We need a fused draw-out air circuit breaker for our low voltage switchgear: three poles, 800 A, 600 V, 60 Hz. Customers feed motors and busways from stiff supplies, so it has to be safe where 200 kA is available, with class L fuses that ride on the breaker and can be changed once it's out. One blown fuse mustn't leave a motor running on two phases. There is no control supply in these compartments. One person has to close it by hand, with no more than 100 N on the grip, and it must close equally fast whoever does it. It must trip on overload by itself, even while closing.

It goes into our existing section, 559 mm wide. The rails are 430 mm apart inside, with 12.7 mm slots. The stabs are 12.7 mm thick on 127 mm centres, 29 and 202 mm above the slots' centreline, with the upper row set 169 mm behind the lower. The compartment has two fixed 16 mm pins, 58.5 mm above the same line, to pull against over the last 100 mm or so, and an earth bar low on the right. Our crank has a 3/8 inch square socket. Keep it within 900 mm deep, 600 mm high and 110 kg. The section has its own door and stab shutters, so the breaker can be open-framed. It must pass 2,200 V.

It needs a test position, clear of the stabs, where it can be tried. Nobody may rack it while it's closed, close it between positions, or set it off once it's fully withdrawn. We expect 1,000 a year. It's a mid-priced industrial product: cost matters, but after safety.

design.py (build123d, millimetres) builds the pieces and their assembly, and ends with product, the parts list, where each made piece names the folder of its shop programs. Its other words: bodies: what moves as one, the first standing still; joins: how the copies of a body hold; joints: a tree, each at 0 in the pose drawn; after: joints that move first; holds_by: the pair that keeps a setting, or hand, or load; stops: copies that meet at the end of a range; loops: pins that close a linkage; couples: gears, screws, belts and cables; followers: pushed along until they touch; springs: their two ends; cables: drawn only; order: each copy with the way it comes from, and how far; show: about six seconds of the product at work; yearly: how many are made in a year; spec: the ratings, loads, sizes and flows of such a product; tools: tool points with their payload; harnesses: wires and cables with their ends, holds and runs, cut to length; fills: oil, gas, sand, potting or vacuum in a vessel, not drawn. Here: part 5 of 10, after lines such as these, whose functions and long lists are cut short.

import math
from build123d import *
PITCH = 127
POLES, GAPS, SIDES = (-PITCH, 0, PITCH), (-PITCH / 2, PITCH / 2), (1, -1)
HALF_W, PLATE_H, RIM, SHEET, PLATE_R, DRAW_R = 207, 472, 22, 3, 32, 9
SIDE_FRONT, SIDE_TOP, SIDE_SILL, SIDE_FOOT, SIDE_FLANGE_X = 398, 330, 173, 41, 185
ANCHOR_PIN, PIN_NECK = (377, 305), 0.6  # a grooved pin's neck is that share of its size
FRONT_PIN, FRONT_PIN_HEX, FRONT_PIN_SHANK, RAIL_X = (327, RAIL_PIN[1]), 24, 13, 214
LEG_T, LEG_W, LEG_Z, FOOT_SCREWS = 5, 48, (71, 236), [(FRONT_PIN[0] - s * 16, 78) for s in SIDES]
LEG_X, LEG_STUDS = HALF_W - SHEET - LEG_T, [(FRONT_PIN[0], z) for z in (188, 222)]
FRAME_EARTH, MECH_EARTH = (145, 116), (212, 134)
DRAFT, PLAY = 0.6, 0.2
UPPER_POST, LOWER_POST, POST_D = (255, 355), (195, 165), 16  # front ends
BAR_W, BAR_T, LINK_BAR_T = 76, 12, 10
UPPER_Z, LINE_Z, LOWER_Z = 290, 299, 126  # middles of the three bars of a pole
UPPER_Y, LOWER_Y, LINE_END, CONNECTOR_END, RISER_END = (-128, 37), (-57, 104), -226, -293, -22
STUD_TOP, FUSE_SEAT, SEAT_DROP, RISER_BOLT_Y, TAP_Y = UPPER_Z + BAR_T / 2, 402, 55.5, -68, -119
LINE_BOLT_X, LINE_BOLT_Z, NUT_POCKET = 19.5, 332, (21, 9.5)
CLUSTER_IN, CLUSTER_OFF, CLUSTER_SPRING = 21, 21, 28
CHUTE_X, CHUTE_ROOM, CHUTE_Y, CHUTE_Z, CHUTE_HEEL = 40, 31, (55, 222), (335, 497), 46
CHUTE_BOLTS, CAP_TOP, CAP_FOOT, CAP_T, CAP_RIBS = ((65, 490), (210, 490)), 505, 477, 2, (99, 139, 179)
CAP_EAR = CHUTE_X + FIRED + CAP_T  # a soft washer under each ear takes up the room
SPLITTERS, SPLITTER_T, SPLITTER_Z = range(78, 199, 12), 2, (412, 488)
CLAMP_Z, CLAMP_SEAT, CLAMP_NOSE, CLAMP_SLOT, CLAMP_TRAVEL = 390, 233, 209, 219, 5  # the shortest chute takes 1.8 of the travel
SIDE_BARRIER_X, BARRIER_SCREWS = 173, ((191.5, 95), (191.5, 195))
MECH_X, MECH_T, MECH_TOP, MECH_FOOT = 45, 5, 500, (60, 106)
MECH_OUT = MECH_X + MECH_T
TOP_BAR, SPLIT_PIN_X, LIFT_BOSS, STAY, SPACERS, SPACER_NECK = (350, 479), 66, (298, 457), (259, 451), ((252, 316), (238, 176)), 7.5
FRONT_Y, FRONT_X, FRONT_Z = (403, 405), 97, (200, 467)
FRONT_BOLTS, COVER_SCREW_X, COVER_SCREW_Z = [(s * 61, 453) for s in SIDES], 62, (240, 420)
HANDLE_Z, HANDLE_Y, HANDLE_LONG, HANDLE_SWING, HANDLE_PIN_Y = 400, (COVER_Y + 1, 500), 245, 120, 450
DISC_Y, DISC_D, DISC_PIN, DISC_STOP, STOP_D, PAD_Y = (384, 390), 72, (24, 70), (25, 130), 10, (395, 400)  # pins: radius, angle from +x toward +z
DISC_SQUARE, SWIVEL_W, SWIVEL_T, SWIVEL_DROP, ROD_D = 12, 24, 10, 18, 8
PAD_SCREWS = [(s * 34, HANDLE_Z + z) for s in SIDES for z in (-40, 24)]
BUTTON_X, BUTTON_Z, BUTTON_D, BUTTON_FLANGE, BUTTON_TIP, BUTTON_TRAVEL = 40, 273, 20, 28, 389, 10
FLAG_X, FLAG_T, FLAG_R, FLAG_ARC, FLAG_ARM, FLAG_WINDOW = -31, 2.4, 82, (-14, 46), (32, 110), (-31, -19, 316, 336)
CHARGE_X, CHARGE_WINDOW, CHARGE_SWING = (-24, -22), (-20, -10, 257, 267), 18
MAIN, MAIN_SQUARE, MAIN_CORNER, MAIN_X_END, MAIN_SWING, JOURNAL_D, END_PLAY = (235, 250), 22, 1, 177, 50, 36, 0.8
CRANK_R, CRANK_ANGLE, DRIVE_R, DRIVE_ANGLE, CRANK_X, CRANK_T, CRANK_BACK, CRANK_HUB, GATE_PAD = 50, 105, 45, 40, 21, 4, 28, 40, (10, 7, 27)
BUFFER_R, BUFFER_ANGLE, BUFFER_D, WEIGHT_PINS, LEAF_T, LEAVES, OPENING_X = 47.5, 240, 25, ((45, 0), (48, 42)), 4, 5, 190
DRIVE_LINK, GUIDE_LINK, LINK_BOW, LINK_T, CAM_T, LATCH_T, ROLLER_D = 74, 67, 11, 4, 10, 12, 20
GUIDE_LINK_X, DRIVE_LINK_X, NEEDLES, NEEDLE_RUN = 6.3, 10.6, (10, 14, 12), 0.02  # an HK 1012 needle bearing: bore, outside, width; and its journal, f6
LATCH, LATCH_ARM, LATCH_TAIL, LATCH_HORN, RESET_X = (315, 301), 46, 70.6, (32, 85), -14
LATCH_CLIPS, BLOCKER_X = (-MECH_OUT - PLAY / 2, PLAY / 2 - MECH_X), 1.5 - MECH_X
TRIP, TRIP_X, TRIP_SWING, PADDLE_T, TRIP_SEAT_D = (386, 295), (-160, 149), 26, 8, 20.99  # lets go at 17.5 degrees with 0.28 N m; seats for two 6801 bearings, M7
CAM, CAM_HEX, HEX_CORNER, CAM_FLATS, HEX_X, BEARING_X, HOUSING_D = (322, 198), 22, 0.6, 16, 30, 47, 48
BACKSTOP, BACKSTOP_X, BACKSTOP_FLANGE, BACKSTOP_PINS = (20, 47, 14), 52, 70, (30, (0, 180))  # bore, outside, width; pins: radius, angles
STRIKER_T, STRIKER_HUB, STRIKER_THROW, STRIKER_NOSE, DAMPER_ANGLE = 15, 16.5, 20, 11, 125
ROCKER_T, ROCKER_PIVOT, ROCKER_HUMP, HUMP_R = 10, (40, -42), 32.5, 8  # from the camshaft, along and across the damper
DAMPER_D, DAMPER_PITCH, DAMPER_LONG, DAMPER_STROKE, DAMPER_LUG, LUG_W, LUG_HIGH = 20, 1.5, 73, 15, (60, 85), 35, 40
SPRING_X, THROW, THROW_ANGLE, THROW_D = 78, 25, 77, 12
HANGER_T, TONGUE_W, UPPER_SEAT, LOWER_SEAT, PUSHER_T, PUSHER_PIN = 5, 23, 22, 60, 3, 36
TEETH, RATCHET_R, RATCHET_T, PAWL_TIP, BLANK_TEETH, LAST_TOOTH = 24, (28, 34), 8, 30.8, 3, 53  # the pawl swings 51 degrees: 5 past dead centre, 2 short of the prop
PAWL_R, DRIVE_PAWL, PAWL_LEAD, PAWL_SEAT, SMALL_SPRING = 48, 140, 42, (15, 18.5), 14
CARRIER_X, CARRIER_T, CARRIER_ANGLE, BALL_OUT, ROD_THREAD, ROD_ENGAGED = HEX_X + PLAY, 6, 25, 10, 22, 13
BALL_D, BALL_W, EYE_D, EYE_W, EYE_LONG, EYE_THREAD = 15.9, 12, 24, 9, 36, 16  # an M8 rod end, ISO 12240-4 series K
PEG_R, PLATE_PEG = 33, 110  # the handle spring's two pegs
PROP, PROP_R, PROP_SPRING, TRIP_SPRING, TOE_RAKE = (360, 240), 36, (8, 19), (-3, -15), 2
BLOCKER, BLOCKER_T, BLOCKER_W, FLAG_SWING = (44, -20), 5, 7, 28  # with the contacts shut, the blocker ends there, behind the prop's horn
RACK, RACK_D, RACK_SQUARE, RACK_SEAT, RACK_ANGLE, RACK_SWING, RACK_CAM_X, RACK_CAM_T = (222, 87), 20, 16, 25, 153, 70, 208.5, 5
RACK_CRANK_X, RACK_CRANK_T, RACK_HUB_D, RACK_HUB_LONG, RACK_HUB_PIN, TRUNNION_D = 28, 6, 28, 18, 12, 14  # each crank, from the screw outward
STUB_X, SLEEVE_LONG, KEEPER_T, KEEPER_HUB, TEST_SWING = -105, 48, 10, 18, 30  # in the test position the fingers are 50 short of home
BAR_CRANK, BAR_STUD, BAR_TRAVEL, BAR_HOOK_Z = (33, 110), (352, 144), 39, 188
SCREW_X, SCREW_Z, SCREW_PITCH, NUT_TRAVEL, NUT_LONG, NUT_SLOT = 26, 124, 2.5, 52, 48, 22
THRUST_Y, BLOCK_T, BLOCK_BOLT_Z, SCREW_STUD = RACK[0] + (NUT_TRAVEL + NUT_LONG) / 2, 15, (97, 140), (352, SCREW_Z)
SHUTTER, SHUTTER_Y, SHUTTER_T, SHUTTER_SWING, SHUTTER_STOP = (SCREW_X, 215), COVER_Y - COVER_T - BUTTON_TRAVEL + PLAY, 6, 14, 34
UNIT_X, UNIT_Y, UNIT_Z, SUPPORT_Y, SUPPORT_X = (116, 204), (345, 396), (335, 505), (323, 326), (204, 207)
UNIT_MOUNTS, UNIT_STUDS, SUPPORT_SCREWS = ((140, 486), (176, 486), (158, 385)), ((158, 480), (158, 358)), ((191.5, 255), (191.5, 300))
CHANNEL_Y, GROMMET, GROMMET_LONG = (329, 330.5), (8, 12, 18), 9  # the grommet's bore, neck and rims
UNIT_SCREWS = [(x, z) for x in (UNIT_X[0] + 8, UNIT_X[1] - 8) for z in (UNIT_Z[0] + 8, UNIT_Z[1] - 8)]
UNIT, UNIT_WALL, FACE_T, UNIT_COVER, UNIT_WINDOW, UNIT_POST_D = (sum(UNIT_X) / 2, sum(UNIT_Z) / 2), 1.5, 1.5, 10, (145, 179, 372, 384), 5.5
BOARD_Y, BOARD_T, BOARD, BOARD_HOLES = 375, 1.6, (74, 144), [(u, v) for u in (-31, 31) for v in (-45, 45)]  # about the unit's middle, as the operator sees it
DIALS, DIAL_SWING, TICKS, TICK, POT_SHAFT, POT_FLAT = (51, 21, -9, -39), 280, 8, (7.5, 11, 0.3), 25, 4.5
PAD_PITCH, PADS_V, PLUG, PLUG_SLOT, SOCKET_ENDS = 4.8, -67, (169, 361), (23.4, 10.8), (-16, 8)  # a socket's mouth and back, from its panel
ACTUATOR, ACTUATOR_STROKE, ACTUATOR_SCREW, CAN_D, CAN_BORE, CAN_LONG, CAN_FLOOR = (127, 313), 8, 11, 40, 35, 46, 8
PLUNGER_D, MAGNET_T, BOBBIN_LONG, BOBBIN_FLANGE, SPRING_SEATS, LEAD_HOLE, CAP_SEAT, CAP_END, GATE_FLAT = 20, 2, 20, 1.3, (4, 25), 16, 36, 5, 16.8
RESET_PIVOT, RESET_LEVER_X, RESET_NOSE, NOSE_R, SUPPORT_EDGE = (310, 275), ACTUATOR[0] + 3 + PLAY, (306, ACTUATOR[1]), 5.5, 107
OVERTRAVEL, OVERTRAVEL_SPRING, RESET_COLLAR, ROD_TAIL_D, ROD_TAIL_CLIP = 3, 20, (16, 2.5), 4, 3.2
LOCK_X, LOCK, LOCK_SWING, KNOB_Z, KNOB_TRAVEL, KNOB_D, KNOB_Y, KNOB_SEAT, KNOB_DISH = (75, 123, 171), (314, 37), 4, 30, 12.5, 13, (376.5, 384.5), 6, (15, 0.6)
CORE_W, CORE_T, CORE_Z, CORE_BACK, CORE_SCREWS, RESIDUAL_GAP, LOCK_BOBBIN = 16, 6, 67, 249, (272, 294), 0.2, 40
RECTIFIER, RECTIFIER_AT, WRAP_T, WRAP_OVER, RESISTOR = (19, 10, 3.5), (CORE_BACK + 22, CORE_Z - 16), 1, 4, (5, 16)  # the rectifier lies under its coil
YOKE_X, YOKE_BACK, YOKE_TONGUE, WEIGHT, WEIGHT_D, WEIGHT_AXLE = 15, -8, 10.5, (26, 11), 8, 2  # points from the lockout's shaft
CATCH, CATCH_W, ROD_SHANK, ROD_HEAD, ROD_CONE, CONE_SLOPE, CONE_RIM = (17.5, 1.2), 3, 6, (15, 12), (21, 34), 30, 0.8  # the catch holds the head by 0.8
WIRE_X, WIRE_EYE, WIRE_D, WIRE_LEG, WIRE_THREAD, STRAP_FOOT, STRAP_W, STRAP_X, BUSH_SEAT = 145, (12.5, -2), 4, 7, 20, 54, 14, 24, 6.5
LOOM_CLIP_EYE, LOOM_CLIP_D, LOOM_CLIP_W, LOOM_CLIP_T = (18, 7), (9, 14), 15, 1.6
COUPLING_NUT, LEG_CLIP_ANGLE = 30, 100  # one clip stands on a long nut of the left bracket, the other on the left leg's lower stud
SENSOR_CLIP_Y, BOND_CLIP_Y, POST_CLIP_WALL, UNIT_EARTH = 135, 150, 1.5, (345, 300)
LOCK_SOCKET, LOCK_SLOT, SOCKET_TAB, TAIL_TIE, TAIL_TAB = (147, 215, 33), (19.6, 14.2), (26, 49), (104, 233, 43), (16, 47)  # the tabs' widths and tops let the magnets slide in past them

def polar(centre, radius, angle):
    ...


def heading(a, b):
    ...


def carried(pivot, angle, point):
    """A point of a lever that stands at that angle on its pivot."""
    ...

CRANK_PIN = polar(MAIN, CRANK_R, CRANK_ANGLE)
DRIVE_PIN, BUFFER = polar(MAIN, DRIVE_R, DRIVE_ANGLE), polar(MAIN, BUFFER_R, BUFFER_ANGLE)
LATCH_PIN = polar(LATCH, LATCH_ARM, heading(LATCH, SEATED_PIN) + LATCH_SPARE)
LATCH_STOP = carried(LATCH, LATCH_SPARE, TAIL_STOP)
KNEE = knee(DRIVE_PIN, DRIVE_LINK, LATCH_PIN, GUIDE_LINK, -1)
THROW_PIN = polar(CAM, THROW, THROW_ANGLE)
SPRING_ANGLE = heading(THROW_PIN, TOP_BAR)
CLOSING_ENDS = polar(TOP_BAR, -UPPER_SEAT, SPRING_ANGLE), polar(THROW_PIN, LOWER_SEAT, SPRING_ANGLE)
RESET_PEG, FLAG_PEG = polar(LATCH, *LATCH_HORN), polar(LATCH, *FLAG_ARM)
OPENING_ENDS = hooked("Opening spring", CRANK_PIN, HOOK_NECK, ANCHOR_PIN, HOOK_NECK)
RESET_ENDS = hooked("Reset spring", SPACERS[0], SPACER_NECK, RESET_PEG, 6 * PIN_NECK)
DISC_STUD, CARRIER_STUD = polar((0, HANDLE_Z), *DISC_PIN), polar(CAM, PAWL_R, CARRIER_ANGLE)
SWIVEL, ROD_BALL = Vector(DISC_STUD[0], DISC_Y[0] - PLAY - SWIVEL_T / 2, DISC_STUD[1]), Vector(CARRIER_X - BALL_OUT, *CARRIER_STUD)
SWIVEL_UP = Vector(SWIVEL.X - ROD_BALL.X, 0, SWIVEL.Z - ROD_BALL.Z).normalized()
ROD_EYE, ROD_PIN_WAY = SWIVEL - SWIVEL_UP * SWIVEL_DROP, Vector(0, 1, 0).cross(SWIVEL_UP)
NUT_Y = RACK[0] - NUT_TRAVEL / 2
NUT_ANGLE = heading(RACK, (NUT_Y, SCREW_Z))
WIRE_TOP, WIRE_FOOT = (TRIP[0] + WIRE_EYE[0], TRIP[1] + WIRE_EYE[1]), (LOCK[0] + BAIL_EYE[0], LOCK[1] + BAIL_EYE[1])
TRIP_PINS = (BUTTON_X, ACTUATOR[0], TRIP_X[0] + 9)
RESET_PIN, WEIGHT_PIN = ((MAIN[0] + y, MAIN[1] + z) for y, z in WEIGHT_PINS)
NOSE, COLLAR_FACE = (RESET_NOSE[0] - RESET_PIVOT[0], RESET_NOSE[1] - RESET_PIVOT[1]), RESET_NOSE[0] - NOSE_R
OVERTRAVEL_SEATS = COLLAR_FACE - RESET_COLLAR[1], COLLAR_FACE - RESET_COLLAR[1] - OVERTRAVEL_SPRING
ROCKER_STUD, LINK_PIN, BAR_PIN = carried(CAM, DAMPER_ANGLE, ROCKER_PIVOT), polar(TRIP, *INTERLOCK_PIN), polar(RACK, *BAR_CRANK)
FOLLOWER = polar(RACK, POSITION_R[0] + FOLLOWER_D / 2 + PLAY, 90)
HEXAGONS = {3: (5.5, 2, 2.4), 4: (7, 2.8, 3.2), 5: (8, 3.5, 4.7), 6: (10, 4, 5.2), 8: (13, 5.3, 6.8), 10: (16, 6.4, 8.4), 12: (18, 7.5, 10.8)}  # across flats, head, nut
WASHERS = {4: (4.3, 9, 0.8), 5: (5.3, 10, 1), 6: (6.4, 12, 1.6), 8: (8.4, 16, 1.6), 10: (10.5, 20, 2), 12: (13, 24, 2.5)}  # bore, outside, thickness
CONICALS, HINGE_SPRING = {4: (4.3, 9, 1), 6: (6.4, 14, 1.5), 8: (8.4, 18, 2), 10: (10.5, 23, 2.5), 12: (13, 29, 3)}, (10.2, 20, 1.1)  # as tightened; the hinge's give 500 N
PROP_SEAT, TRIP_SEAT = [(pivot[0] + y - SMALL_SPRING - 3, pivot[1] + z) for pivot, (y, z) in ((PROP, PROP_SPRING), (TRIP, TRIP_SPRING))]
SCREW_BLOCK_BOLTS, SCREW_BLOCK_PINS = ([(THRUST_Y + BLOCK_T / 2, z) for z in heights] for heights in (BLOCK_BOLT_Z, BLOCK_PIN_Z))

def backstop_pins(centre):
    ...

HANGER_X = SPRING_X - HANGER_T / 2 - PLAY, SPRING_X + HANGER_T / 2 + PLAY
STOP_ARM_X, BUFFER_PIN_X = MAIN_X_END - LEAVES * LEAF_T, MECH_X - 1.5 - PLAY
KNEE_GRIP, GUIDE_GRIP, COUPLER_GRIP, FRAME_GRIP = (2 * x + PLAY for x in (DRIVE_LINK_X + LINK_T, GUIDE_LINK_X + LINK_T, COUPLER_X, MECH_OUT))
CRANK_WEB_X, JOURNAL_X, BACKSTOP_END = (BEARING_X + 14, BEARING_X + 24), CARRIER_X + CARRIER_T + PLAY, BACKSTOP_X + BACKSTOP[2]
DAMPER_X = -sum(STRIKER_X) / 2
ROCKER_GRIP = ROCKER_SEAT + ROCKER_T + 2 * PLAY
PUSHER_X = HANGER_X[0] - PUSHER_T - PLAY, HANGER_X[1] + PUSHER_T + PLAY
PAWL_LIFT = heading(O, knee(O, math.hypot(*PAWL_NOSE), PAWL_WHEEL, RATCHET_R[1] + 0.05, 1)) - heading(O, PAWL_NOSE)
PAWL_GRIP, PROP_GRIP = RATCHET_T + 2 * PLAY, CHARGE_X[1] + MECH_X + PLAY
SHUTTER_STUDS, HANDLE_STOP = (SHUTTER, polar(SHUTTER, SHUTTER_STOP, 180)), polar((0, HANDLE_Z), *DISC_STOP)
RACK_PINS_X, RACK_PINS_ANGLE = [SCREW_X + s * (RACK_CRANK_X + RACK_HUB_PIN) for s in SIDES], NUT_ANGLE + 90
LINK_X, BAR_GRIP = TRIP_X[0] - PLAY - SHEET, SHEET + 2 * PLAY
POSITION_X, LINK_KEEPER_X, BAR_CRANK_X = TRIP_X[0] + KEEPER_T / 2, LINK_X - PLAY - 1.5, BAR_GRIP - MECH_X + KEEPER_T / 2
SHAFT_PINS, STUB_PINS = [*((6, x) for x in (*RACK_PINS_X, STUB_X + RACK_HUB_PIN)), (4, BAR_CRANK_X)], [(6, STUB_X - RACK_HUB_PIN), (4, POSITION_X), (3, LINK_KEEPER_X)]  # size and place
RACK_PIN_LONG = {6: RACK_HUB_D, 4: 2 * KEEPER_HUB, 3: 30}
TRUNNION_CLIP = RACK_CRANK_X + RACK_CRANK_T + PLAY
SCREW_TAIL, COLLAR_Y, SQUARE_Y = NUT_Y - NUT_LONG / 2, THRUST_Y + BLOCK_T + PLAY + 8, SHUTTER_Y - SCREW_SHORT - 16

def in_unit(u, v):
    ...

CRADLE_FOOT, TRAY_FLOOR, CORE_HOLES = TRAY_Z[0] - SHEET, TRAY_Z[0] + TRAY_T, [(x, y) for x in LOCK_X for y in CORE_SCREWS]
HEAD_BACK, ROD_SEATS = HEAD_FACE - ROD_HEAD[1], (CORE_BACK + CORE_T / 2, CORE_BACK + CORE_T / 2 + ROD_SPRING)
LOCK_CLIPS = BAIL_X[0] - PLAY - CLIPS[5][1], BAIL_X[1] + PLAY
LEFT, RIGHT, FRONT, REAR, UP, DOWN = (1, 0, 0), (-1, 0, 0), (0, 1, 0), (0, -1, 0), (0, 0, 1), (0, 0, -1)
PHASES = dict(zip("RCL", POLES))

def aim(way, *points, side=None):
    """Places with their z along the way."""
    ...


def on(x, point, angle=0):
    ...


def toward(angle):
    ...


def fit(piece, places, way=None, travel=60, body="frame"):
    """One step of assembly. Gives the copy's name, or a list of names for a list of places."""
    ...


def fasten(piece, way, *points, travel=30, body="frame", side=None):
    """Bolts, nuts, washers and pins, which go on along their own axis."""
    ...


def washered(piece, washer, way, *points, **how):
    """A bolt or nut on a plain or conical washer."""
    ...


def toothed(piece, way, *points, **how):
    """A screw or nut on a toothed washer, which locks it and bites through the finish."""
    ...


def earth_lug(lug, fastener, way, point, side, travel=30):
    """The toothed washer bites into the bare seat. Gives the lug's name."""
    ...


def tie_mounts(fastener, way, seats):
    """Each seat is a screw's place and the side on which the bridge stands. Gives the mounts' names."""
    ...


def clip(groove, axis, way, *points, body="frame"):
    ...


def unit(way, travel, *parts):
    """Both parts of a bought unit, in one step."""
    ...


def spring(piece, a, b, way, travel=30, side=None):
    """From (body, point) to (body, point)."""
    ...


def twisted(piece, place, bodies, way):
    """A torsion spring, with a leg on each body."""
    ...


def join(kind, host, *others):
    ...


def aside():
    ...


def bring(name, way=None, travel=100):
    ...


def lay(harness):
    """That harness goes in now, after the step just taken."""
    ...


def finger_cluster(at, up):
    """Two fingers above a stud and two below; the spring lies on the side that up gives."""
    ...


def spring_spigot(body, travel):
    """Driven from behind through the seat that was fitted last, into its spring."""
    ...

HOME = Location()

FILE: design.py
loom_lug = earth_lug("Ring terminal M5", "Nut M5", RIGHT, (HALF_W - SHEET, *UNIT_EARTH), DOWN)
*SENSOR_CLIPS, bond_clip = (fit("Post clip", Pos(x, y, LOWER_POST[1]) * Rot(0, 180, 0), FRONT, 80) for x, y in (*((x, SENSOR_CLIP_Y) for x in GAPS), (GAPS[0], BOND_CLIP_Y)))
join("clamp", "Lower post-1", SENSOR_CLIPS[0], bond_clip)
join("clamp", "Lower post-2", SENSOR_CLIPS[1])
leg_clip, = fasten("Loom clip", RIGHT, (LEG_X, *LEG_STUDS[0]), side=toward(LEG_CLIP_ANGLE))
fasten("Nut M8", RIGHT, (LEG_X - LOOM_CLIP_T, *LEG_STUDS[0]), side=toward(LEG_CLIP_ANGLE + 90))
lay("Sensor loom")

# The mechanism: camshaft, toggle and trip shaft go between the two plates
aside()
fit("Camshaft", on(0, CAM), body="camshaft")
fit("Closing cam", on(0, CAM), LEFT, 80, "camshaft")
for s in SIDES:
    fasten("Cam spacer", (s, 0, 0), (s * CAM_T / 2, *CAM), travel=70, body="camshaft")
prop_arm = fit("Prop arm", on(-HEX_X, CAM), RIGHT, body="camshaft")
PROP_PIN = polar(CAM, PROP_R, 0)
fasten("Prop roller", RIGHT, (-HEX_X - PLAY, *PROP_PIN), body="prop roller")
join("press", prop_arm, *fasten("Roller pin", RIGHT, (-HEX_X, *PROP_PIN), body="camshaft"))

ratchet = fit("Ratchet wheel", on(HEX_X - RATCHET_T, CAM), LEFT, body="camshaft")
aside()
carrier = fit("Pawl carrier", on(CARRIER_X, CAM), body="carrier")
PAWL_PIVOT, PAWL_X = polar(CAM, PAWL_R, DRIVE_PAWL), HEX_X - RATCHET_T / 2
pawl_back, pawl_foot, pawl_post = (carried(PAWL_PIVOT, DRIVE_PAWL - 90, (PAWL_SEAT[0], PAWL_SEAT[1] - down)) for down in (SMALL_SPRING + 3, 3, 0))
drive_pawl = fit("Pawl", on(HEX_X - RATCHET_T, PAWL_PIVOT, DRIVE_PAWL - 90 + PAWL_LIFT), RIGHT, 20, "drive pawl")
join("press", carrier, fit("Pawl stud", aim(RIGHT, (CARRIER_X, *PAWL_PIVOT))[0], LEFT, 25, "carrier"), *fasten("Spring seat", RIGHT, (CARRIER_X, *pawl_post), body="carrier", side=toward(DRIVE_PAWL + 180)))
clip(6, RIGHT, toward(DRIVE_PAWL + 90), (CARRIER_X - PAWL_GRIP, *PAWL_PIVOT), body="carrier")
spring("Return spring", ("carrier", (PAWL_X, *pawl_foot)), ("drive pawl", (PAWL_X, *pawl_back)), RIGHT)
spring_spigot("carrier", [Vector(toward(DRIVE_PAWL)) * 14, (-60, 0, 0)])
join("press", carrier, *fasten("Spring pin 3x10", LEFT, (CARRIER_X + PLAY, *polar(CAM, PEG_R, CARRIER_ANGLE)), body="carrier"))
ROD_WAY = (ROD_EYE - ROD_BALL).normalized()
rod_end, = aim(Vector(RIGHT) - ROD_WAY * ROD_WAY.dot(Vector(RIGHT)), ROD_BALL, side=ROD_WAY)
fasten("Thick washer M8", RIGHT, (CARRIER_X, *CARRIER_STUD), body="carrier")
unit(RIGHT, 30, ("Rod end ball", aim(RIGHT, ROD_BALL)[0], "carrier"), ("Rod end", rod_end, "charging rod"))
washered("Bolt M8x30", "Washer M8", RIGHT, (ROD_BALL.X - BALL_W / 2, *CARRIER_STUD), travel=40, body="carrier")
fasten("Thin nut M8", LEFT, (CARRIER_X + CARRIER_T, *CARRIER_STUD), body="carrier")
bring("pawl carrier", LEFT, 70)
fasten("Short collar", LEFT, (JOURNAL_X, *CAM), travel=40, body="camshaft")
twisted("Handle spring", on(JOURNAL_X + 1.3, CAM), ("carrier", "frame"), LEFT)
fasten("Long collar", RIGHT, (-HEX_X, *CAM), travel=40, body="camshaft")

aside()
fit("Main shaft", on(0, MAIN, CRANK_ANGLE), body="main shaft")
fit("Centre crank", on(0, MAIN, CRANK_ANGLE), LEFT, 200, "main shaft")
SET_WAY = toward(CRANK_ANGLE + 90)
fasten("Set screw M6x8", SET_WAY, (0, *polar(MAIN, MAIN_SQUARE / 2 + 8, CRANK_ANGLE + 90)), body="main shaft")
fit("Drive link", [on(x, DRIVE_PIN, heading(DRIVE_PIN, KNEE)) for x in (DRIVE_LINK_X, -DRIVE_LINK_X - LINK_T)], FRONT, body="drive links")
fit("Drive pin", aim(RIGHT, (KNEE_GRIP / 2, *DRIVE_PIN)), LEFT, body="main shaft")
clip(8, RIGHT, FRONT, (-KNEE_GRIP / 2, *DRIVE_PIN), body="main shaft")
fit("Toggle link", [on(x, KNEE, heading(KNEE, LATCH_PIN)) for x in (GUIDE_LINK_X, -GUIDE_LINK_X - LINK_T)], FRONT, body="guide links")
aside()
join("press", *fit("Cam roller", aim(LEFT, (0, *KNEE)), body="cam roller"), *fasten("Needle bearing", LEFT, (-NEEDLES[2] / 2, *KNEE), body="cam roller"))
bring("cam roller", DOWN, 40)
fit("Knee pin", aim(RIGHT, (KNEE_GRIP / 2, *KNEE)), LEFT, body="drive links")
clip(8, RIGHT, DOWN, (-KNEE_GRIP / 2, *KNEE), body="drive links")
latch = fit("Latch lever", on(0, LATCH), FRONT, body="latch")
join("press", latch, *fasten("Grooved pin 6x25", RIGHT, (LATCH_T / 2, *RESET_PEG), body="latch"))
fit("Guide pin", aim(RIGHT, (GUIDE_GRIP / 2, *LATCH_PIN)), LEFT, body="latch")
clip(8, RIGHT, FRONT, (-GUIDE_GRIP / 2, *LATCH_PIN), body="latch")
flag = fit("Position flag", on(0, LATCH), RIGHT, body="flag")
fit("Flag link", on(FLAG_X - PLAY - 2, DRIVE_PIN, heading(DRIVE_PIN, FLAG_PEG)), RIGHT, body="flag link")
join("press", flag, *fasten("Drive stud 4x8", RIGHT, (FLAG_X - 2 * PLAY - 2, *FLAG_PEG), body="flag"))
blocker = fit("Close blocker", on(BLOCKER_X, LATCH, BLOCKER[1] - FLAG_SWING), RIGHT, body="close blocker")
fit("Shaft journal", on(0, MAIN, CRANK_ANGLE), LEFT, 160, "main shaft")
fit("Shaft journal", on(0, MAIN, CRANK_ANGLE) * Rot(0, 180, 0), RIGHT, 160, "main shaft")
bring("toggle", [(0, -26, 2), (0, -40, 50)])
fasten("Latch spacer", LEFT, (LATCH_T / 2 + PLAY, *LATCH))

aside()
trip_shaft = fit("Trip shaft", on(0, TRIP), body="trip shaft")


def pinned_on_trip_shaft(piece, x, way, angle=0, across=FRONT):
    name = fit(piece, on(x, TRIP, angle), way, 125, "trip shaft")
    join("press", trip_shaft, *fasten("Spring pin 3x20", across, Vector(x, *TRIP) - Vector(across) * 10, body="trip shaft"))
    return name


pinned_on_trip_shaft("Trip paddle", BUTTON_X, LEFT)
bring("trip shaft", LEFT, 260)

aside()
right_plate = fit("Right mechanism plate", HOME)
join("weld", right_plate, *fasten("Lifting boss", LEFT, (-MECH_X, *LIFT_BOSS)), *fasten("Rocker stud", RIGHT, (-MECH_OUT, *ROCKER_STUD)), fit("Damper lug", on(0, CAM, DAMPER_ANGLE), RIGHT))
housings = fasten("Backstop housing", RIGHT, (0, *CAM), side=FRONT)
join("press", right_plate, *fasten("Spring pin 5x20", RIGHT, *((-MECH_X, *p) for p in backstop_pins(CAM))))
prop = fit("Closing prop", on(PLAY - MECH_X, PROP), LEFT, body="prop")
fasten("Flag spacer", LEFT, (RATCHET_T + 2 * PLAY - MECH_X, *PROP))
charge_flag = fit("Charge flag", on(0, PROP, CHARGE_SWING / 2), LEFT, body="charge flag")
join("press", right_plate, *housings, *fit("Prop stud", aim(LEFT, (-MECH_X, *PROP)), RIGHT), *fasten("Spring seat", LEFT, (-MECH_X, *PROP_SEAT), side=FRONT))
clip(6, LEFT, REAR, (PROP_GRIP - MECH_X, *PROP))
spring("Return spring", ("frame", (-BUTTON_X, PROP_SEAT[0] + 3, PROP_SEAT[1])), ("prop", (-BUTTON_X, PROP[0] + PROP_SPRING[0], PROP_SEAT[1])), LEFT)
spring_spigot("frame", [(0, -14, 0), (60, 0, 0)])
fit("Blocking bar", Pos(PLAY - MECH_X, 0, 0), LEFT, body="blocking bar")
join("press", right_plate, *fit("Bar stud", aim(LEFT, (-MECH_X, *BAR_STUD)), RIGHT))
clip(6, LEFT, DOWN, (BAR_GRIP - MECH_X, *BAR_STUD))
for piece, at in zip(("Spring spacer", "Frame spacer"), SPACERS):
    fasten(piece, LEFT, (-MECH_X, *at))
fasten("Bolt M8x20", RIGHT, *((-MECH_OUT, *p) for p in SPACERS))
bring("right cheek", RIGHT, 230)

aside()
left_plate = fit("Left mechanism plate", HOME)
housings = fasten("Bearing housing", LEFT, (0, *CAM)) + housings
join("press", left_plate, housings[0], *fasten("Spring seat", RIGHT, (MECH_X, *TRIP_SEAT), side=FRONT))
join("press", left_plate, *fasten("Spring pin 3x10", RIGHT, (MECH_OUT, *polar(CAM, PEG_R, PLATE_PEG))))
screw_block = fit("Screw block", Pos(0, THRUST_Y, 0), RIGHT)
fasten("Stud M6x25", LEFT, *((MECH_X - 8, *p) for p in SCREW_BLOCK_BOLTS))
join("press", left_plate, fit("Screw stud", on(0, SCREW_STUD), LEFT))
fit("Screw collar", Pos(SCREW_X, COLLAR_Y, SCREW_Z), RIGHT, body="racking screw")
racking_screw = fit("Racking screw", Pos(SCREW_X, 0, SCREW_Z), REAR, 230, "racking screw")
join("press", racking_screw, *fasten("Spring pin 5x20", DOWN, (SCREW_X, COLLAR_Y, SCREW_Z + 10), body="racking screw"))
racking_nut = fit("Racking nut", Pos(SCREW_X, NUT_Y, SCREW_Z), REAR, body="racking nut")
tail_washer, = fasten("Wide washer M8", REAR, (SCREW_X, SCREW_TAIL, SCREW_Z), body="racking screw")
fasten("Locking bolt M8x20", REAR, (SCREW_X, SCREW_TAIL - 2, SCREW_Z), body="racking screw")
bring("left cheek", LEFT, 180)
fasten("Bolt M8x20", LEFT, *((MECH_OUT, *p) for p in SPACERS))
join("press", screw_block, *fasten("Spring pin 5x20", RIGHT, *((20 - MECH_OUT, *p) for p in SCREW_BLOCK_PINS)))
spring("Trip spring", ("frame", (BUTTON_X, TRIP_SEAT[0] + 3, TRIP_SEAT[1])), ("trip shaft", (BUTTON_X, TRIP[0] + TRIP_SPRING[0], TRIP_SEAT[1])), [(-12, 0, 0), (0, 60, 0)])
spring_spigot("frame", [(0, -14, 0), (0, 0, -25), (0, 90, 0)])
for piece, groove, at in (("Latch shaft", 10, LATCH), ("Latch stop", 8, LATCH_STOP)):
    fit(piece, on(0, at), RIGHT, 230)
    for way, x in zip((RIGHT, LEFT), LATCH_CLIPS):
        clip(groove, way, UP, (x, *at))
buffer_bar = fit("Buffer bar", on(0, BUFFER, BUFFER_ANGLE), RIGHT, 230)
join("glue", buffer_bar, left_plate, right_plate)  # retaining compound
join("press", buffer_bar, *fasten("Spring pin 3x30", toward(BUFFER_ANGLE), *((s * BUFFER_PIN_X, *polar(BUFFER, -15, BUFFER_ANGLE)) for s in SIDES), travel=26))
spring("Reset spring", ("frame", (RESET_X, *RESET_ENDS[0])), ("latch", (RESET_X, *RESET_ENDS[1])), [(0, 0, 25), (20, 0, 0), (0, 0, 170)])
join("press", right_plate, fit("Top bar", on(0, TOP_BAR), RIGHT, 140))
clip(12, LEFT, UP, (-MECH_X, *TOP_BAR))
clip(12, RIGHT, UP, (HANGER_X[0], *TOP_BAR))
for s, housing, plate, kind, x in zip(SIDES, housings, (left_plate, right_plate), ("Bearing", "Backstop"), (BEARING_X, BACKSTOP_X)):
    for host, piece, at, body, travel in ((housing, kind, (s * x, *CAM), "camshaft", 30), (plate, "Trip bearing", (s * MECH_X, *TRIP), "trip shaft", 120)):
        seat, = aim((s, 0, 0), at)
        outer, inner = unit((s, 0, 0), travel, (f"{piece} outer ring", seat, "frame"), (f"{piece} inner ring", seat, body))
        join("press", host, outer)
        if piece == "Backstop":
            join("press", "Camshaft-1", inner)
        if piece == "Trip bearing":
            join("glue", trip_shaft, inner)  # retaining compound
    clip(10, (s, 0, 0), UP, (s * FRAME_GRIP / 2, *TRIP), body="trip shaft")
aside()
spring_crank = fit("Spring crank", on(0, CAM), body="camshaft")
join("press", spring_crank, *fasten("Crank pin", LEFT, (0, *THROW_PIN), body="camshaft"))
bring("spring crank", LEFT, 30)
join("press", spring_crank, *fasten("Spring pin 4x36", REAR, (sum(CRANK_WEB_X) / 2, CAM[0] + 18, CAM[1]), travel=45, body="camshaft"))
striker = fit("Damper striker", on(DAMPER_X, CAM), RIGHT, 40, "camshaft")
join("press", striker, *fasten("Spring pin 6x32", DOWN, (DAMPER_X, CAM[0], CAM[1] + 16), travel=45, body="camshaft"))
rocker = fit("Damper rocker", on(DAMPER_X, CAM, DAMPER_ANGLE), RIGHT, 40, "rocker")
clip(8, RIGHT, FRONT, (-MECH_OUT - ROCKER_GRIP, *ROCKER_STUD))
DAMPER_WAY = toward(DAMPER_ANGLE)
DAMPER, = aim(DAMPER_WAY, (DAMPER_X, *polar(CAM, ROCKER_HUMP + HUMP_R, DAMPER_ANGLE)))
damper_case, damper_rod = unit([Vector(DAMPER_WAY) * 47, (-40, 0, 0), (0, 0, 250)], None, ("Damper case", DAMPER, "frame"), ("Damper rod", DAMPER, "damper rod"))
fasten("Damper nut", DAMPER_WAY, (DAMPER_X, *polar(CAM, DAMPER_LUG[1], DAMPER_ANGLE)), travel=[Vector(DAMPER_WAY) * 46, (-40, 0, 0), (0, 0, 250)], side=LEFT)

aside()
SPRING_WAY, FROM_CRANK = toward(SPRING_ANGLE), toward(SPRING_ANGLE + 180)
HUNG = on(SPRING_X, TOP_BAR, SPRING_ANGLE + 180)
hanger = fit("Spring hanger", HUNG, body="hanger")
join("weld", hanger, *(fit("Hanger rib", HUNG * Rot(0, 90 - 90 * s, 0), (s, 0, 0), 20, "hanger") for s in SIDES))
for piece in ("Inner closing spring", "Outer closing spring"):  # they go on discharged, and the handle charges them afterwards
    spring(piece, *((body, (SPRING_X, *end)) for body, end in zip(("hanger", "pusher"), CLOSING_ENDS)), FROM_CRANK, 310, LEFT)
fit("Seat washer", aim(SPRING_WAY, (SPRING_X, *CLOSING_ENDS[1]), side=LEFT), FROM_CRANK, 140, "pusher")
pushers = fit("Spring pusher", [on(x, THROW_PIN, SPRING_ANGLE) for x in (HANGER_X[0] - PUSHER_T, HANGER_X[1])], FROM_CRANK, 150, "pusher")
join("press", *fasten("Spring pin 12x12", LEFT, (SPRING_X - 6, *polar(THROW_PIN, PUSHER_PIN, SPRING_ANGLE)), body="pusher"), *pushers)
bring("closing springs", LEFT, 130)
clip(12, LEFT, UP, (HANGER_X[1], *TOP_BAR))
clip(THROW_D - 2, LEFT, FRONT, (PUSHER_X[1], *THROW_PIN), body="camshaft")
pinned_on_trip_shaft("Trip paddle", ACTUATOR[0], LEFT, 180)
lockout_paddle = pinned_on_trip_shaft("Lockout paddle", WIRE_X, LEFT, across=UP)
strap_pin, = fasten("Pin 3x16", LEFT, (WIRE_X - PADDLE_T / 2, *WIRE_TOP), body="trip shaft")
join("press", lockout_paddle, strap_pin)
interlock_cam = pinned_on_trip_shaft("Interlock cam", TRIP_PINS[2], RIGHT)
aside()
interlock_link = fit("Interlock link", Pos(LINK_X, 0, 0), body="interlock link")
join("press", interlock_link, *fasten("Pin 6x12", LEFT, (LINK_X, *FOLLOWER), body="interlock link"))
bring("interlock link", RIGHT, 60)
join("press", interlock_cam, *fasten("Drive stud 4x8", RIGHT, (LINK_X - PLAY, *LINK_PIN), body="trip shaft"))
STOP_ARMS = []
for s in SIDES:
    out = (s, 0, 0)
    fit("Pole crank", on(s * PITCH, MAIN, CRANK_ANGLE), out, 80, "main shaft")
    for piece, reach in (("Set screw M5x20", MAIN_SQUARE / 2 + 20), ("Thin nut M5", CRANK_BACK)):
        fasten(piece, SET_WAY, (s * PITCH, *polar(MAIN, reach, CRANK_ANGLE + 90)), body="main shaft")
    buffer, = fasten("Buffer", out, (s * STOP_ARM_X, *BUFFER))
    join("glue", buffer_bar, buffer)
    leaves = [fit("Stop arm leaf", on(s * (STOP_ARM_X + (k + 0.5) * LEAF_T) - LEAF_T / 2, MAIN), out, 30, "main shaft") for k in range(LEAVES)]
    STOP_ARMS.append(leaves)
    for at, long in ((WEIGHT_PIN, 24), (RESET_PIN, 50 if s > 0 else 24)):  # the long pin reaches in to the actuator's reset lever
        join("press", *fasten(f"Spring pin 6x{long}", out, (s * (MAIN_X_END - long), *at), travel=55, body="main shaft"), *leaves)
    fasten("Wide washer M8", out, (s * MAIN_X_END, *MAIN), body="main shaft")
    fasten("Locking bolt M8x20", out, (s * (MAIN_X_END + 2), *MAIN), body="main shaft")
aside()
fit("Charging rod", aim(ROD_WAY, ROD_BALL, side=ROD_PIN_WAY), body="charging rod")
fit("Thin nut M8", aim(ROD_WAY, ROD_BALL + ROD_WAY * EYE_LONG), -ROD_WAY, 30, "charging rod")
bring("charging rod", ROD_WAY, 320)
swivel_block, = fasten("Swivel block", SWIVEL_UP, SWIVEL, travel=120, body="swivel", side=ROD_PIN_WAY)
join("press", swivel_block, *fasten("Pin 4x24", ROD_PIN_WAY, ROD_EYE - ROD_PIN_WAY * SWIVEL_W / 2, travel=[-26 * ROD_PIN_WAY, (0, 0, 120)], body="swivel"))

# The open-fuse lockout
aside()
tray = fit("Lockout tray", HOME)
rod_guide = fit("Rod guide", HOME, UP)
join("weld", tray, rod_guide)
join("weld", fit("Lockout cradle", HOME, REAR, 100), *fasten("Weld nut M5", RIGHT, (LEG_X - SHEET, *FOOT_SCREWS[0]), travel=[(-10, 0, 0), (0, 0, 90)]))
LOCKOUT = {}
for phase, x in zip(PHASES, LOCK_X):
    knob, armature = f"knob {phase}", f"armature {phase}"
    rod = fit("Reset rod", Pos(x, 0, KNOB_Z), REAR, body=knob)
    join("press", rod, fit("Reset knob", Pos(x, 0, KNOB_Z), FRONT, body=knob))
    aside()
    yoke = fit("Lockout armature", on(x, LOCK, -LOCK_SWING), body=armature)
    catch = fit("Catch bar", on(x, carried(LOCK, 0, CATCH)), LEFT, 35, armature)
    join("weld", yoke, catch)
    fit("Armature weight", aim(LEFT, (x - YOKE_X + 2 + PLAY, *carried(LOCK, 0, WEIGHT))), FRONT, body=armature)
    join("press", yoke, *fasten("Spring pin 2x30", LEFT, (x - YOKE_X, *carried(LOCK, 0, WEIGHT)), travel=35, body=armature))
    bring(armature, UP)
    fit("Rod tail", Pos(x, 0, KNOB_Z), REAR, body=knob)
    clip(5, FRONT, UP, (x, ROD_SEATS[1] + WASHERS[ROD_SHANK][2], KNOB_Z), body=knob)
    fasten("Washer M6", REAR, (x, ROD_SEATS[1] + WASHERS[ROD_SHANK][2], KNOB_Z), travel=65, body=knob)
    spring("Rod spring", *((body, (x, seat, KNOB_Z)) for body, seat in zip(("frame", knob), ROD_SEATS)), REAR, 65)
    aside()
    spool = Pos(x, CORE_BACK + 1.5 * CORE_T, CORE_Z)
    bobbin, winding = fit("Lockout bobbin", spool), fit("Lockout coil", spool, "wound")
    sleeve = fit("Coil sleeve", spool, FRONT)
    rectifier = fit("Coil rectifier", on(x, RECTIFIER_AT), DOWN)
    join("glue", sleeve, bobbin, rectifier)
    lay(f"Coil leads {phase}")
    join("glue", bobbin, winding, fit("Lockout core", Pos(x, 0, 0), REAR, 70))  # varnish
    bring(f"lockout magnet {phase}", REAR, 80)
    fasten("Countersunk screw M4x10", DOWN, *((x, y, CRADLE_FOOT) for y in CORE_SCREWS))
    LOCKOUT[phase] = {"rod": rod, "catch": catch, "coil": winding, "rectifier": rectifier}
join("snap", tray, *fasten("Lockout socket", FRONT, LOCK_SOCKET, travel=[(0, -30, 0)], side=UP))
lay("Lockout tails")
SLEEVE_X = [x + YOKE_X + PLAY for x in LOCK_X]
fit("Lockout sleeve", aim(LEFT, (SLEEVE_X[0], *LOCK)), UP, 130)
aside()
fit("Lockout sleeve", aim(LEFT, (SLEEVE_X[1], *LOCK)))
twisted("Bail spring", on(SLEEVE_X[1] + 4, LOCK), ("frame", "bail"), LEFT)
bring("bail spring", UP, 130)
aside()
bail, bail_arm = fit("Lockout bail", on(0, LOCK), body="bail"), fit("Bail arm", on(WIRE_X, LOCK), UP, body="bail")
join("weld", bail, bail_arm)
join("press", bail_arm, *fit("Bail bush", aim(RIGHT, (WIRE_X, *WIRE_FOOT)), LEFT, body="bail"))
bring("bail", UP, 130)
fit("Lockout shaft", on(0, LOCK), RIGHT, 170)
clip(5, LEFT, toward(120), *((x, *LOCK) for x in LOCK_CLIPS))
bring("lockout", [(20, 0, 0), (0, 0, -120)])
washered("Nut M6", "Washer M6", LEFT, *((MECH_OUT + SHEET, *p) for p in SCREW_BLOCK_BOLTS))
aside()
LINK = on(WIRE_X, WIRE_FOOT, heading(WIRE_FOOT, WIRE_TOP))
LINK_WAY = toward(heading(WIRE_FOOT, WIRE_TOP))
lockout_wire = fit("Lockout wire", LINK, body="lockout link")
fasten("Nut M4", LINK_WAY, (LINK * Pos(STRAP_X, STRAP_FOOT - HEXAGONS[WIRE_D][2])).position, body="lockout link")
fit("Lockout strap", LINK, LINK_WAY, body="lockout link")
fasten("Nut M4", LINK_WAY, (LINK * Pos(STRAP_X, STRAP_FOOT + 2)).position, body="lockout link")
bring("lockout link", [(14, 0, 0), (0, 120, 0)])
join("clamp", lockout_wire, *fasten("Push nut 4", RIGHT, (WIRE_X - PADDLE_T / 2 - PLAY, *WIRE_FOOT), travel=[(-15, 0, 0), (0, 120, 0)], body="lockout link"))
join("clamp", strap_pin, *fasten("Push nut 3", LEFT, (WIRE_X + PADDLE_T / 2 + 2 + 2 * PLAY, *WIRE_TOP), body="trip shaft"))
bring("mechanism", FRONT, 240)
fasten("Bolt M8x20", FRONT, *((x, UPPER_POST[0] + MECH_T, UPPER_POST[1]) for x in GAPS), travel=[(0, 25, 0), (0, 0, 200)])
for x in GAPS:
    fasten("Bolt M8x20", FRONT, (x, LOWER_POST[0] + MECH_T, LOWER_POST[1]), travel=[(0, 25, 0), (x / 2, 0, 0), (0, 0, -200)])
fasten("Screw M5x12", LEFT, (LEG_X + LEG_T, *FOOT_SCREWS[0]))
frame_lug = earth_lug("Earth lug M5", "Nut M5", LEFT, (SHEET - HALF_W, *FRAME_EARTH), UP, [(12, 0, 0), (0, 0, -100)])
mechanism_lug = earth_lug("Earth lug M5", "Screw M5x8", RIGHT, (-MECH_OUT, *MECH_EARTH), REAR)
lay("Bonding lead")
for s, leaves in zip(SIDES, STOP_ARMS):
    through_crank = [(-s * 100, 0, 0), (0, 0, 25), (s * 50, 0, 0), (0, 0, 220)]
    join("press", *fasten("Stop arm pin", (s, 0, 0), (s * STOP_ARM_X, *CRANK_PIN), travel=through_crank, body="main shaft"), *leaves)
for x, s in zip(POLES, (1, 1, -1)):
    fit("Coupler pin", aim((-s, 0, 0), (x + s * COUPLER_GRIP / 2, *CRANK_PIN)), [(s * 60, 0, 0), (0, 0, 25), (-s * 60, 0, 0), (0, 0, 220)], body="main shaft")
for x, s in zip(POLES, (1, 1, -1)):
    clip(8, (-s, 0, 0), UP, (x - s * COUPLER_GRIP / 2, *CRANK_PIN), body="main shaft")
for s in SIDES:
    fasten("Front rail pin", (s, 0, 0), (s * (LEG_X + LEG_T), *FRONT_PIN), side=UP)
    fasten("Thin nut M12", (-s, 0, 0), (s * LEG_X, *FRONT_PIN), travel=[(-s * 15, 0, 0), (0, 120, 0)], side=FRONT)
fit("Anchor pin", aim(LEFT, (-HALF_W, *ANCHOR_PIN)), RIGHT)
fasten("Thin nut M10", LEFT, (SHEET - HALF_W, *ANCHOR_PIN), travel=[(30, 0, 0), (0, 0, 220)])
spring("Opening spring", ("frame", (-OPENING_X, *OPENING_ENDS[1])), ("main shaft", (-OPENING_X, *OPENING_ENDS[0])), [(0, 0, 10), (25, 0, 0), (0, 0, 200)])

# The racking shaft
for s in SIDES:
    crank = on(SCREW_X + s * RACK_CRANK_X, RACK, NUT_ANGLE) * Rot(0, 90 - 90 * s, 0)
    aside()
    join("weld", fit("Racking crank", crank, body="racking shaft"), fit("Crank hub", crank, (s, 0, 0), 20, "racking shaft"))
    bring(f"racking crank {'left' if s > 0 else 'right'}", [(s * 12, 0, 0), (0, -10, 0), (0, 0, -160)])
    clip(TRUNNION_D - 2, (s, 0, 0), REAR, (SCREW_X + s * TRUNNION_CLIP, NUT_Y, SCREW_Z), body="racking nut")
aside()
blocking_crank = fit("Blocking crank", on(BAR_CRANK_X, RACK), body="racking shaft")
join("press", blocking_crank, *fasten("Pin 6x12", RIGHT, (12 + 2 * PLAY - MECH_X, *BAR_PIN), body="racking shaft"))
bring("blocking crank", [(4, 0, 0), (0, 0, -160)])
fit("Position cam", on(POSITION_X, RACK), [(12, 0, 0), (0, 0, -160)], body="racking shaft")
fit("Shaft sleeve", on(STUB_X, RACK, RACK_PINS_ANGLE - 90), DOWN, 160, "racking shaft")
aside()
racking_shaft = fit("Racking shaft", on(0, RACK, RACK_ANGLE), body="racking shaft")
join("weld", racking_shaft, fit("Racking cam", on(RACK_CAM_X, RACK, RACK_ANGLE), LEFT, 20, "racking shaft"))
bring("racking shaft", LEFT, 340)
aside()
racking_stub = fit("Racking stub", on(0, RACK, RACK_ANGLE), body="racking shaft")
join("weld", racking_stub, fit("Racking cam", on(-RACK_CAM_X - RACK_CAM_T, RACK, RACK_ANGLE), RIGHT, 20, "racking shaft"))
bring("racking stub", RIGHT, 130)
for host, pins in ((racking_shaft, SHAFT_PINS), (racking_stub, STUB_PINS)):
    for d, x in pins:
        long = RACK_PIN_LONG[d]
        join("press", host, *fasten(f"Spring pin {d}x{long}", toward(RACK_PINS_ANGLE), (x, *polar(RACK, -long / 2, RACK_PINS_ANGLE)), travel=40, body="racking shaft"))

# Front plate, buttons, escutcheon and handle
aside()
front_plate = fit("Front plate", HOME)
pads = [fit(piece, HOME, REAR) for piece in ("Pad spacer", "Handle pad")]

toothed("Screw M5x12", FRONT, *((x, FRONT_Y[1], z) for x, z in PAD_SCREWS))
HUB = Pos(0, 0, HANDLE_Z)
handle_stop = fit("Handle stop", Pos(HANDLE_STOP[0], 0, HANDLE_STOP[1]), REAR)
fasten("Nut M10", FRONT, (HANDLE_STOP[0], FRONT_Y[1], HANDLE_STOP[1]))
join("press", fit("Handle bush", HUB, REAR), *pads)
aside()
handle_shaft, handle_disc = fit("Handle shaft", HUB, body="handle"), fit("Handle disc", HUB, REAR, 20, "handle")
join("press", handle_shaft, handle_disc)
bring("handle shaft", REAR, 80)
bring("front plate", FRONT, 60)
join("press", handle_disc, *fasten("Swivel stud", REAR, (SWIVEL.X, DISC_Y[0], SWIVEL.Z), travel=[(0, -55, 0), (0, 0, 150)], body="handle"))
toothed("Screw M6x16", FRONT, *((x, FRONT_Y[1], z) for x, z in FRONT_BOLTS))
fasten("Nut M6", REAR, *((x, FRONT_Y[0] - MECH_T, z) for x, z in FRONT_BOLTS), travel=10)
BUTTONS = {}
for x, body in ((-BUTTON_X, "close button"), (BUTTON_X, "trip button")):
    aside()
    BUTTONS[body] = fit("Push button", Pos(x, 0, BUTTON_Z), body=body), fit("Button stem", Pos(x, 0, BUTTON_Z), REAR, 20, body)
    join("press", *BUTTONS[body])
    bring(body, FRONT, 60)
fasten("Shutter spacer", FRONT, *((x, FRONT_Y[1], z) for x, z in SHUTTER_STUDS))
shutter = fit("Racking shutter", Pos(SHUTTER[0], SHUTTER_Y, SHUTTER[1]), FRONT, body="shutter")
shutter_studs = fasten("Shutter stud", FRONT, *((x, FRONT_Y[1], z) for x, z in SHUTTER_STUDS))
join("stake", front_plate, *shutter_studs)
escutcheon = fit("Escutcheon", HOME, FRONT, 80)
for z, y, piece in zip(COVER_SCREW_Z, (FRONT_Y[0] - MECH_T, FRONT_Y[0]), ("Tapping screw 4.2x19", "Tapping screw 4.2x13")):
    for s in SIDES:
        fasten(piece, REAR, (s * COVER_SCREW_X, y, z), travel=[(0, -21, 0), (s * 50, 0, 0), (0, 120, 0)])
fit("Charging handle", HUB, FRONT, body="handle")
join("press", handle_shaft, *fasten("Spring pin 6x45", LEFT, (-22.5, HANDLE_PIN_Y, HANDLE_Z), travel=50, body="handle"))

# Trip unit and actuator on their support
aside()
unit_support = fit("Unit support", HOME)
aside()
CAN = aim(FRONT, (ACTUATOR[0], SUPPORT_Y[1], ACTUATOR[1]), side=LEFT)[0]
can = fit("Actuator can", CAN)
holding_magnet = fit("Ring magnet", CAN * Pos(0, 0, CAN_FLOOR), FRONT)
aside()
bobbin = fit("Actuator bobbin", CAN * Pos(0, 0, CAN_FLOOR))
join("glue", bobbin, fit("Actuator coil", CAN * Pos(0, 0, CAN_FLOOR), "wound"))
bring("actuator coil", FRONT, 60)
join("glue", can, holding_magnet, bobbin)
spring("Actuator spring", *((body, (ACTUATOR[0], SUPPORT_Y[1] + seat, ACTUATOR[1])) for body, seat in zip(("frame", "plunger"), SPRING_SEATS)), FRONT, 50)
aside()
plunger, actuator_rod = fit("Actuator plunger", CAN, body="plunger"), fit("Actuator rod", CAN, REAR, 60, "plunger")
join("press", plunger, actuator_rod)
bring("plunger", FRONT, 105)
actuator_cap = fit("Actuator cap", CAN, FRONT)
join("press", can, actuator_cap)
join("glue", can, *fasten("Lead bush", LEFT, (ACTUATOR[0] + CAN_D / 2, SUPPORT_Y[1] + LEAD_HOLE, ACTUATOR[1])))
bring("actuator", FRONT, 60)
fasten("Screw M4x8", REAR, *((ACTUATOR[0] + s * ACTUATOR_SCREW, SUPPORT_Y[0], ACTUATOR[1]) for s in SIDES))
lay("Actuator leads")
ON_COLLAR, UNDER_COLLAR, ON_WASHER = (Vector(ACTUATOR[0], y, ACTUATOR[1]) for y in (COLLAR_FACE, *OVERTRAVEL_SEATS))
reset_collar, = fasten("Reset collar", REAR, ON_COLLAR, travel=35, body="reset collar")
spring("Overtravel spring", ("reset collar", UNDER_COLLAR), ("plunger", ON_WASHER), REAR)
spring_washer, = fasten("Washer M4", REAR, ON_WASHER, body="plunger")
clip(ROD_TAIL_CLIP, REAR, UP, ON_WASHER + Vector(REAR) * WASHERS[ROD_TAIL_D][2], body="plunger")
reset_lever = fit("Reset lever", on(RESET_LEVER_X, RESET_PIVOT), [(10, 0, 0), (0, 0, -80)], body="reset lever")
fasten("Lever pin", LEFT, (RESET_LEVER_X - PLAY, *RESET_PIVOT), travel=90)
toothed("Nut M5", RIGHT, (RESET_LEVER_X - PLAY - SHEET, *RESET_PIVOT))
aside()
fit("Unit carrier", HOME)
for piece in ("Grommet", "Grommet sleeve"):
    fasten(piece, FRONT, *((x, SUPPORT_Y[1], z) for x, z in UNIT_MOUNTS))
bring("unit carrier", FRONT, 40)
for piece, out in (("Wide washer M6", 0), ("Screw M6x16", WASHERS[6][2])):
    fasten(piece, FRONT, *((x, SUPPORT_Y[1] + GROMMET_LONG + out, z) for x, z in UNIT_MOUNTS))
aside()
unit_case = fit("Unit case", HOME)
join("glue", unit_case, fit("Unit inlay", HOME, [(0, 0, -5), (0, 40, 0)]))
fasten("Unit stud", REAR, *((x, UNIT_Y[0], z) for x, z in UNIT_STUDS))
UPPER_NUT, LOWER_NUT = (Vector(x, UNIT_Y[0] + UNIT_WALL, z) for x, z in UNIT_STUDS)
toothed("Nut M5", FRONT, UPPER_NUT, travel=60)
case_lug = earth_lug("Ring terminal M5", "Nut M5", FRONT, LOWER_NUT, UP, 60)
join("snap", unit_case, fit("Unit socket", Pos(*PLUG, UNIT_Z[0]), DOWN, 30))
for piece, places in (("Board post", [in_unit(*hole) for hole in BOARD_HOLES]), ("Face post", UNIT_SCREWS)):
    fasten(piece, FRONT, *((x, UNIT_Y[0] + UNIT_WALL, z) for x, z in places), travel=60)
    fasten("Screw M3x8", REAR, *((x, UNIT_Y[0], z) for x, z in places))
bring("unit case", FRONT, 40)
for (x, z), way in zip(UNIT_STUDS, (UP, DOWN)):
    clip(5, REAR, way, (x, CHANNEL_Y[0], z))
lay("Unit tails")
aside()
ON_BOARD, = aim(FRONT, (UNIT[0], BOARD_Y + BOARD_T, UNIT[1]), side=RIGHT)
trip_board, SETTINGS = fit("Trip board", ON_BOARD * Pos(0, 0, -BOARD_T)), {}
for setting, v, ohms in zip(("long-time pickup", "long-time delay", "short-time pickup", "instantaneous pickup"), DIALS, ("10k", "1M", "10k", "10k")):
    SETTINGS[setting] = v, *unit(FRONT, 20, (f"Potentiometer {ohms}", ON_BOARD * Pos(0, v), "frame"), (f"Potentiometer shaft {ohms}", ON_BOARD * Pos(0, v), setting))
    join("solder", trip_board, SETTINGS[setting][1])
bring("board", FRONT, 60)
fasten("Screw M3x8", FRONT, *((ON_BOARD * Pos(hole)).position for hole in BOARD_HOLES))
fit("Unit face", HOME, FRONT)
for setting, (v, _, shaft) in SETTINGS.items():
    join("press", shaft, fit("Dial knob", ON_BOARD * Pos(0, v, POT_SHAFT), FRONT, 20, setting))
fit("Unit cover", HOME, FRONT)
fasten("Screw M3x20", FRONT, *((x, UNIT_Y[1] + UNIT_COVER, z) for x, z in UNIT_SCREWS))
bring("trip unit", UP, 260)
toothed("Screw M5x12", UP, *((x, y, SIDE_TOP + SHEET) for x, y in SUPPORT_SCREWS))
fit("Stay", aim(LEFT, (MECH_OUT, *STAY)), UP, 80)
fasten("Bolt M6x16", RIGHT, (MECH_X, *STAY))
washered("Bolt M6x16", "Washer M6", LEFT, (SUPPORT_X[1], *STAY))

# Barriers and arc chutes
for hand in ("Left", "Right"):
    fit(f"{hand} side barrier", HOME, UP, 230)
    if hand == "Left":
        BARRIER_MOUNTS = tie_mounts("Screw M5x12", UP, [((x, y, SIDE_TOP + 3), RIGHT) for x, y in BARRIER_SCREWS])
    else:
        washered("Screw M5x12", "Washer M5", UP, *((-x, y, SIDE_TOP + 3) for x, y in BARRIER_SCREWS))
for phase, x in PHASES.items():
    aside()
    fit("Right chute half", Pos(x, 0, 0))
    fit("Splitter plate", [Pos(x, y, SPLITTER_Z[0]) for y in SPLITTERS], LEFT)
    fit("Left chute half", Pos(x, 0, 0), LEFT)
    for s in SIDES:
        fasten("Chute washer", (s, 0, 0), *((x + s * CHUTE_X, *p) for p in CHUTE_BOLTS))
    fasten("Bolt M6x90", RIGHT, *((x - CAP_EAR, *p) for p in CHUTE_BOLTS), travel=110)
    aside()
    join("glue", fit("Chute cap", Pos(x, 0, 0)), fit("Cap liner", Pos(x, 0, 0), DOWN))  # silicone cement
    bring(f"cap {phase}", UP, 60)
    fasten("Thin nut M6", LEFT, *((x + CAP_EAR, *p) for p in CHUTE_BOLTS))
    bring(f"arc chute {phase}", UP, 190)
for k, x in enumerate(GAPS):
    aside()
    join("glue", fit("Phase barrier", Pos(x, 0, 0)), fit("Barrier pad", Pos(x, 0, 0), FRONT, 20))
    bring(f"phase barrier {k + 1}", [(0, 12, 0), (0, 0, 160)])
fit("Chute clamp", [Pos(x, 0, CLAMP_Z) for x in GAPS], [(0, 10.5, 0), (0, 0, 140)])
aside()
fasten("Bolt M8x40", FRONT, *((x, CLAMP_SEAT + 40, CLAMP_Z) for x in GAPS))
fit("Nut M8", aim(FRONT, *((x, UPPER_POST[0] + MECH_T, CLAMP_Z) for x in GAPS)), REAR)
bring("clamp screws", [(0, 34, 0), (0, 0, 140)])

# Fuse frame and disconnects
for x in POLES:
    finger_cluster(Pos(x, LOWER_Y[0] + CLUSTER_IN, LOWER_Z), 1)
    fit("Fuse riser", Pos(x, 0, 0), UP, 200)
    lap = [(x + s * LINE_BOLT_X, RISER_BOLT_Y) for s in SIDES]
    fasten("Conical washer M10", DOWN, *((*p, STUD_TOP - BAR_T) for p in lap), travel=[(0, 0, -20), (0, -120, 0)])
    fasten("Bolt M10x25", DOWN, *((*p, STUD_TOP - BAR_T - CONICALS[10][2]) for p in lap), travel=[(0, 0, -35), (0, -120, 0)])
aside()
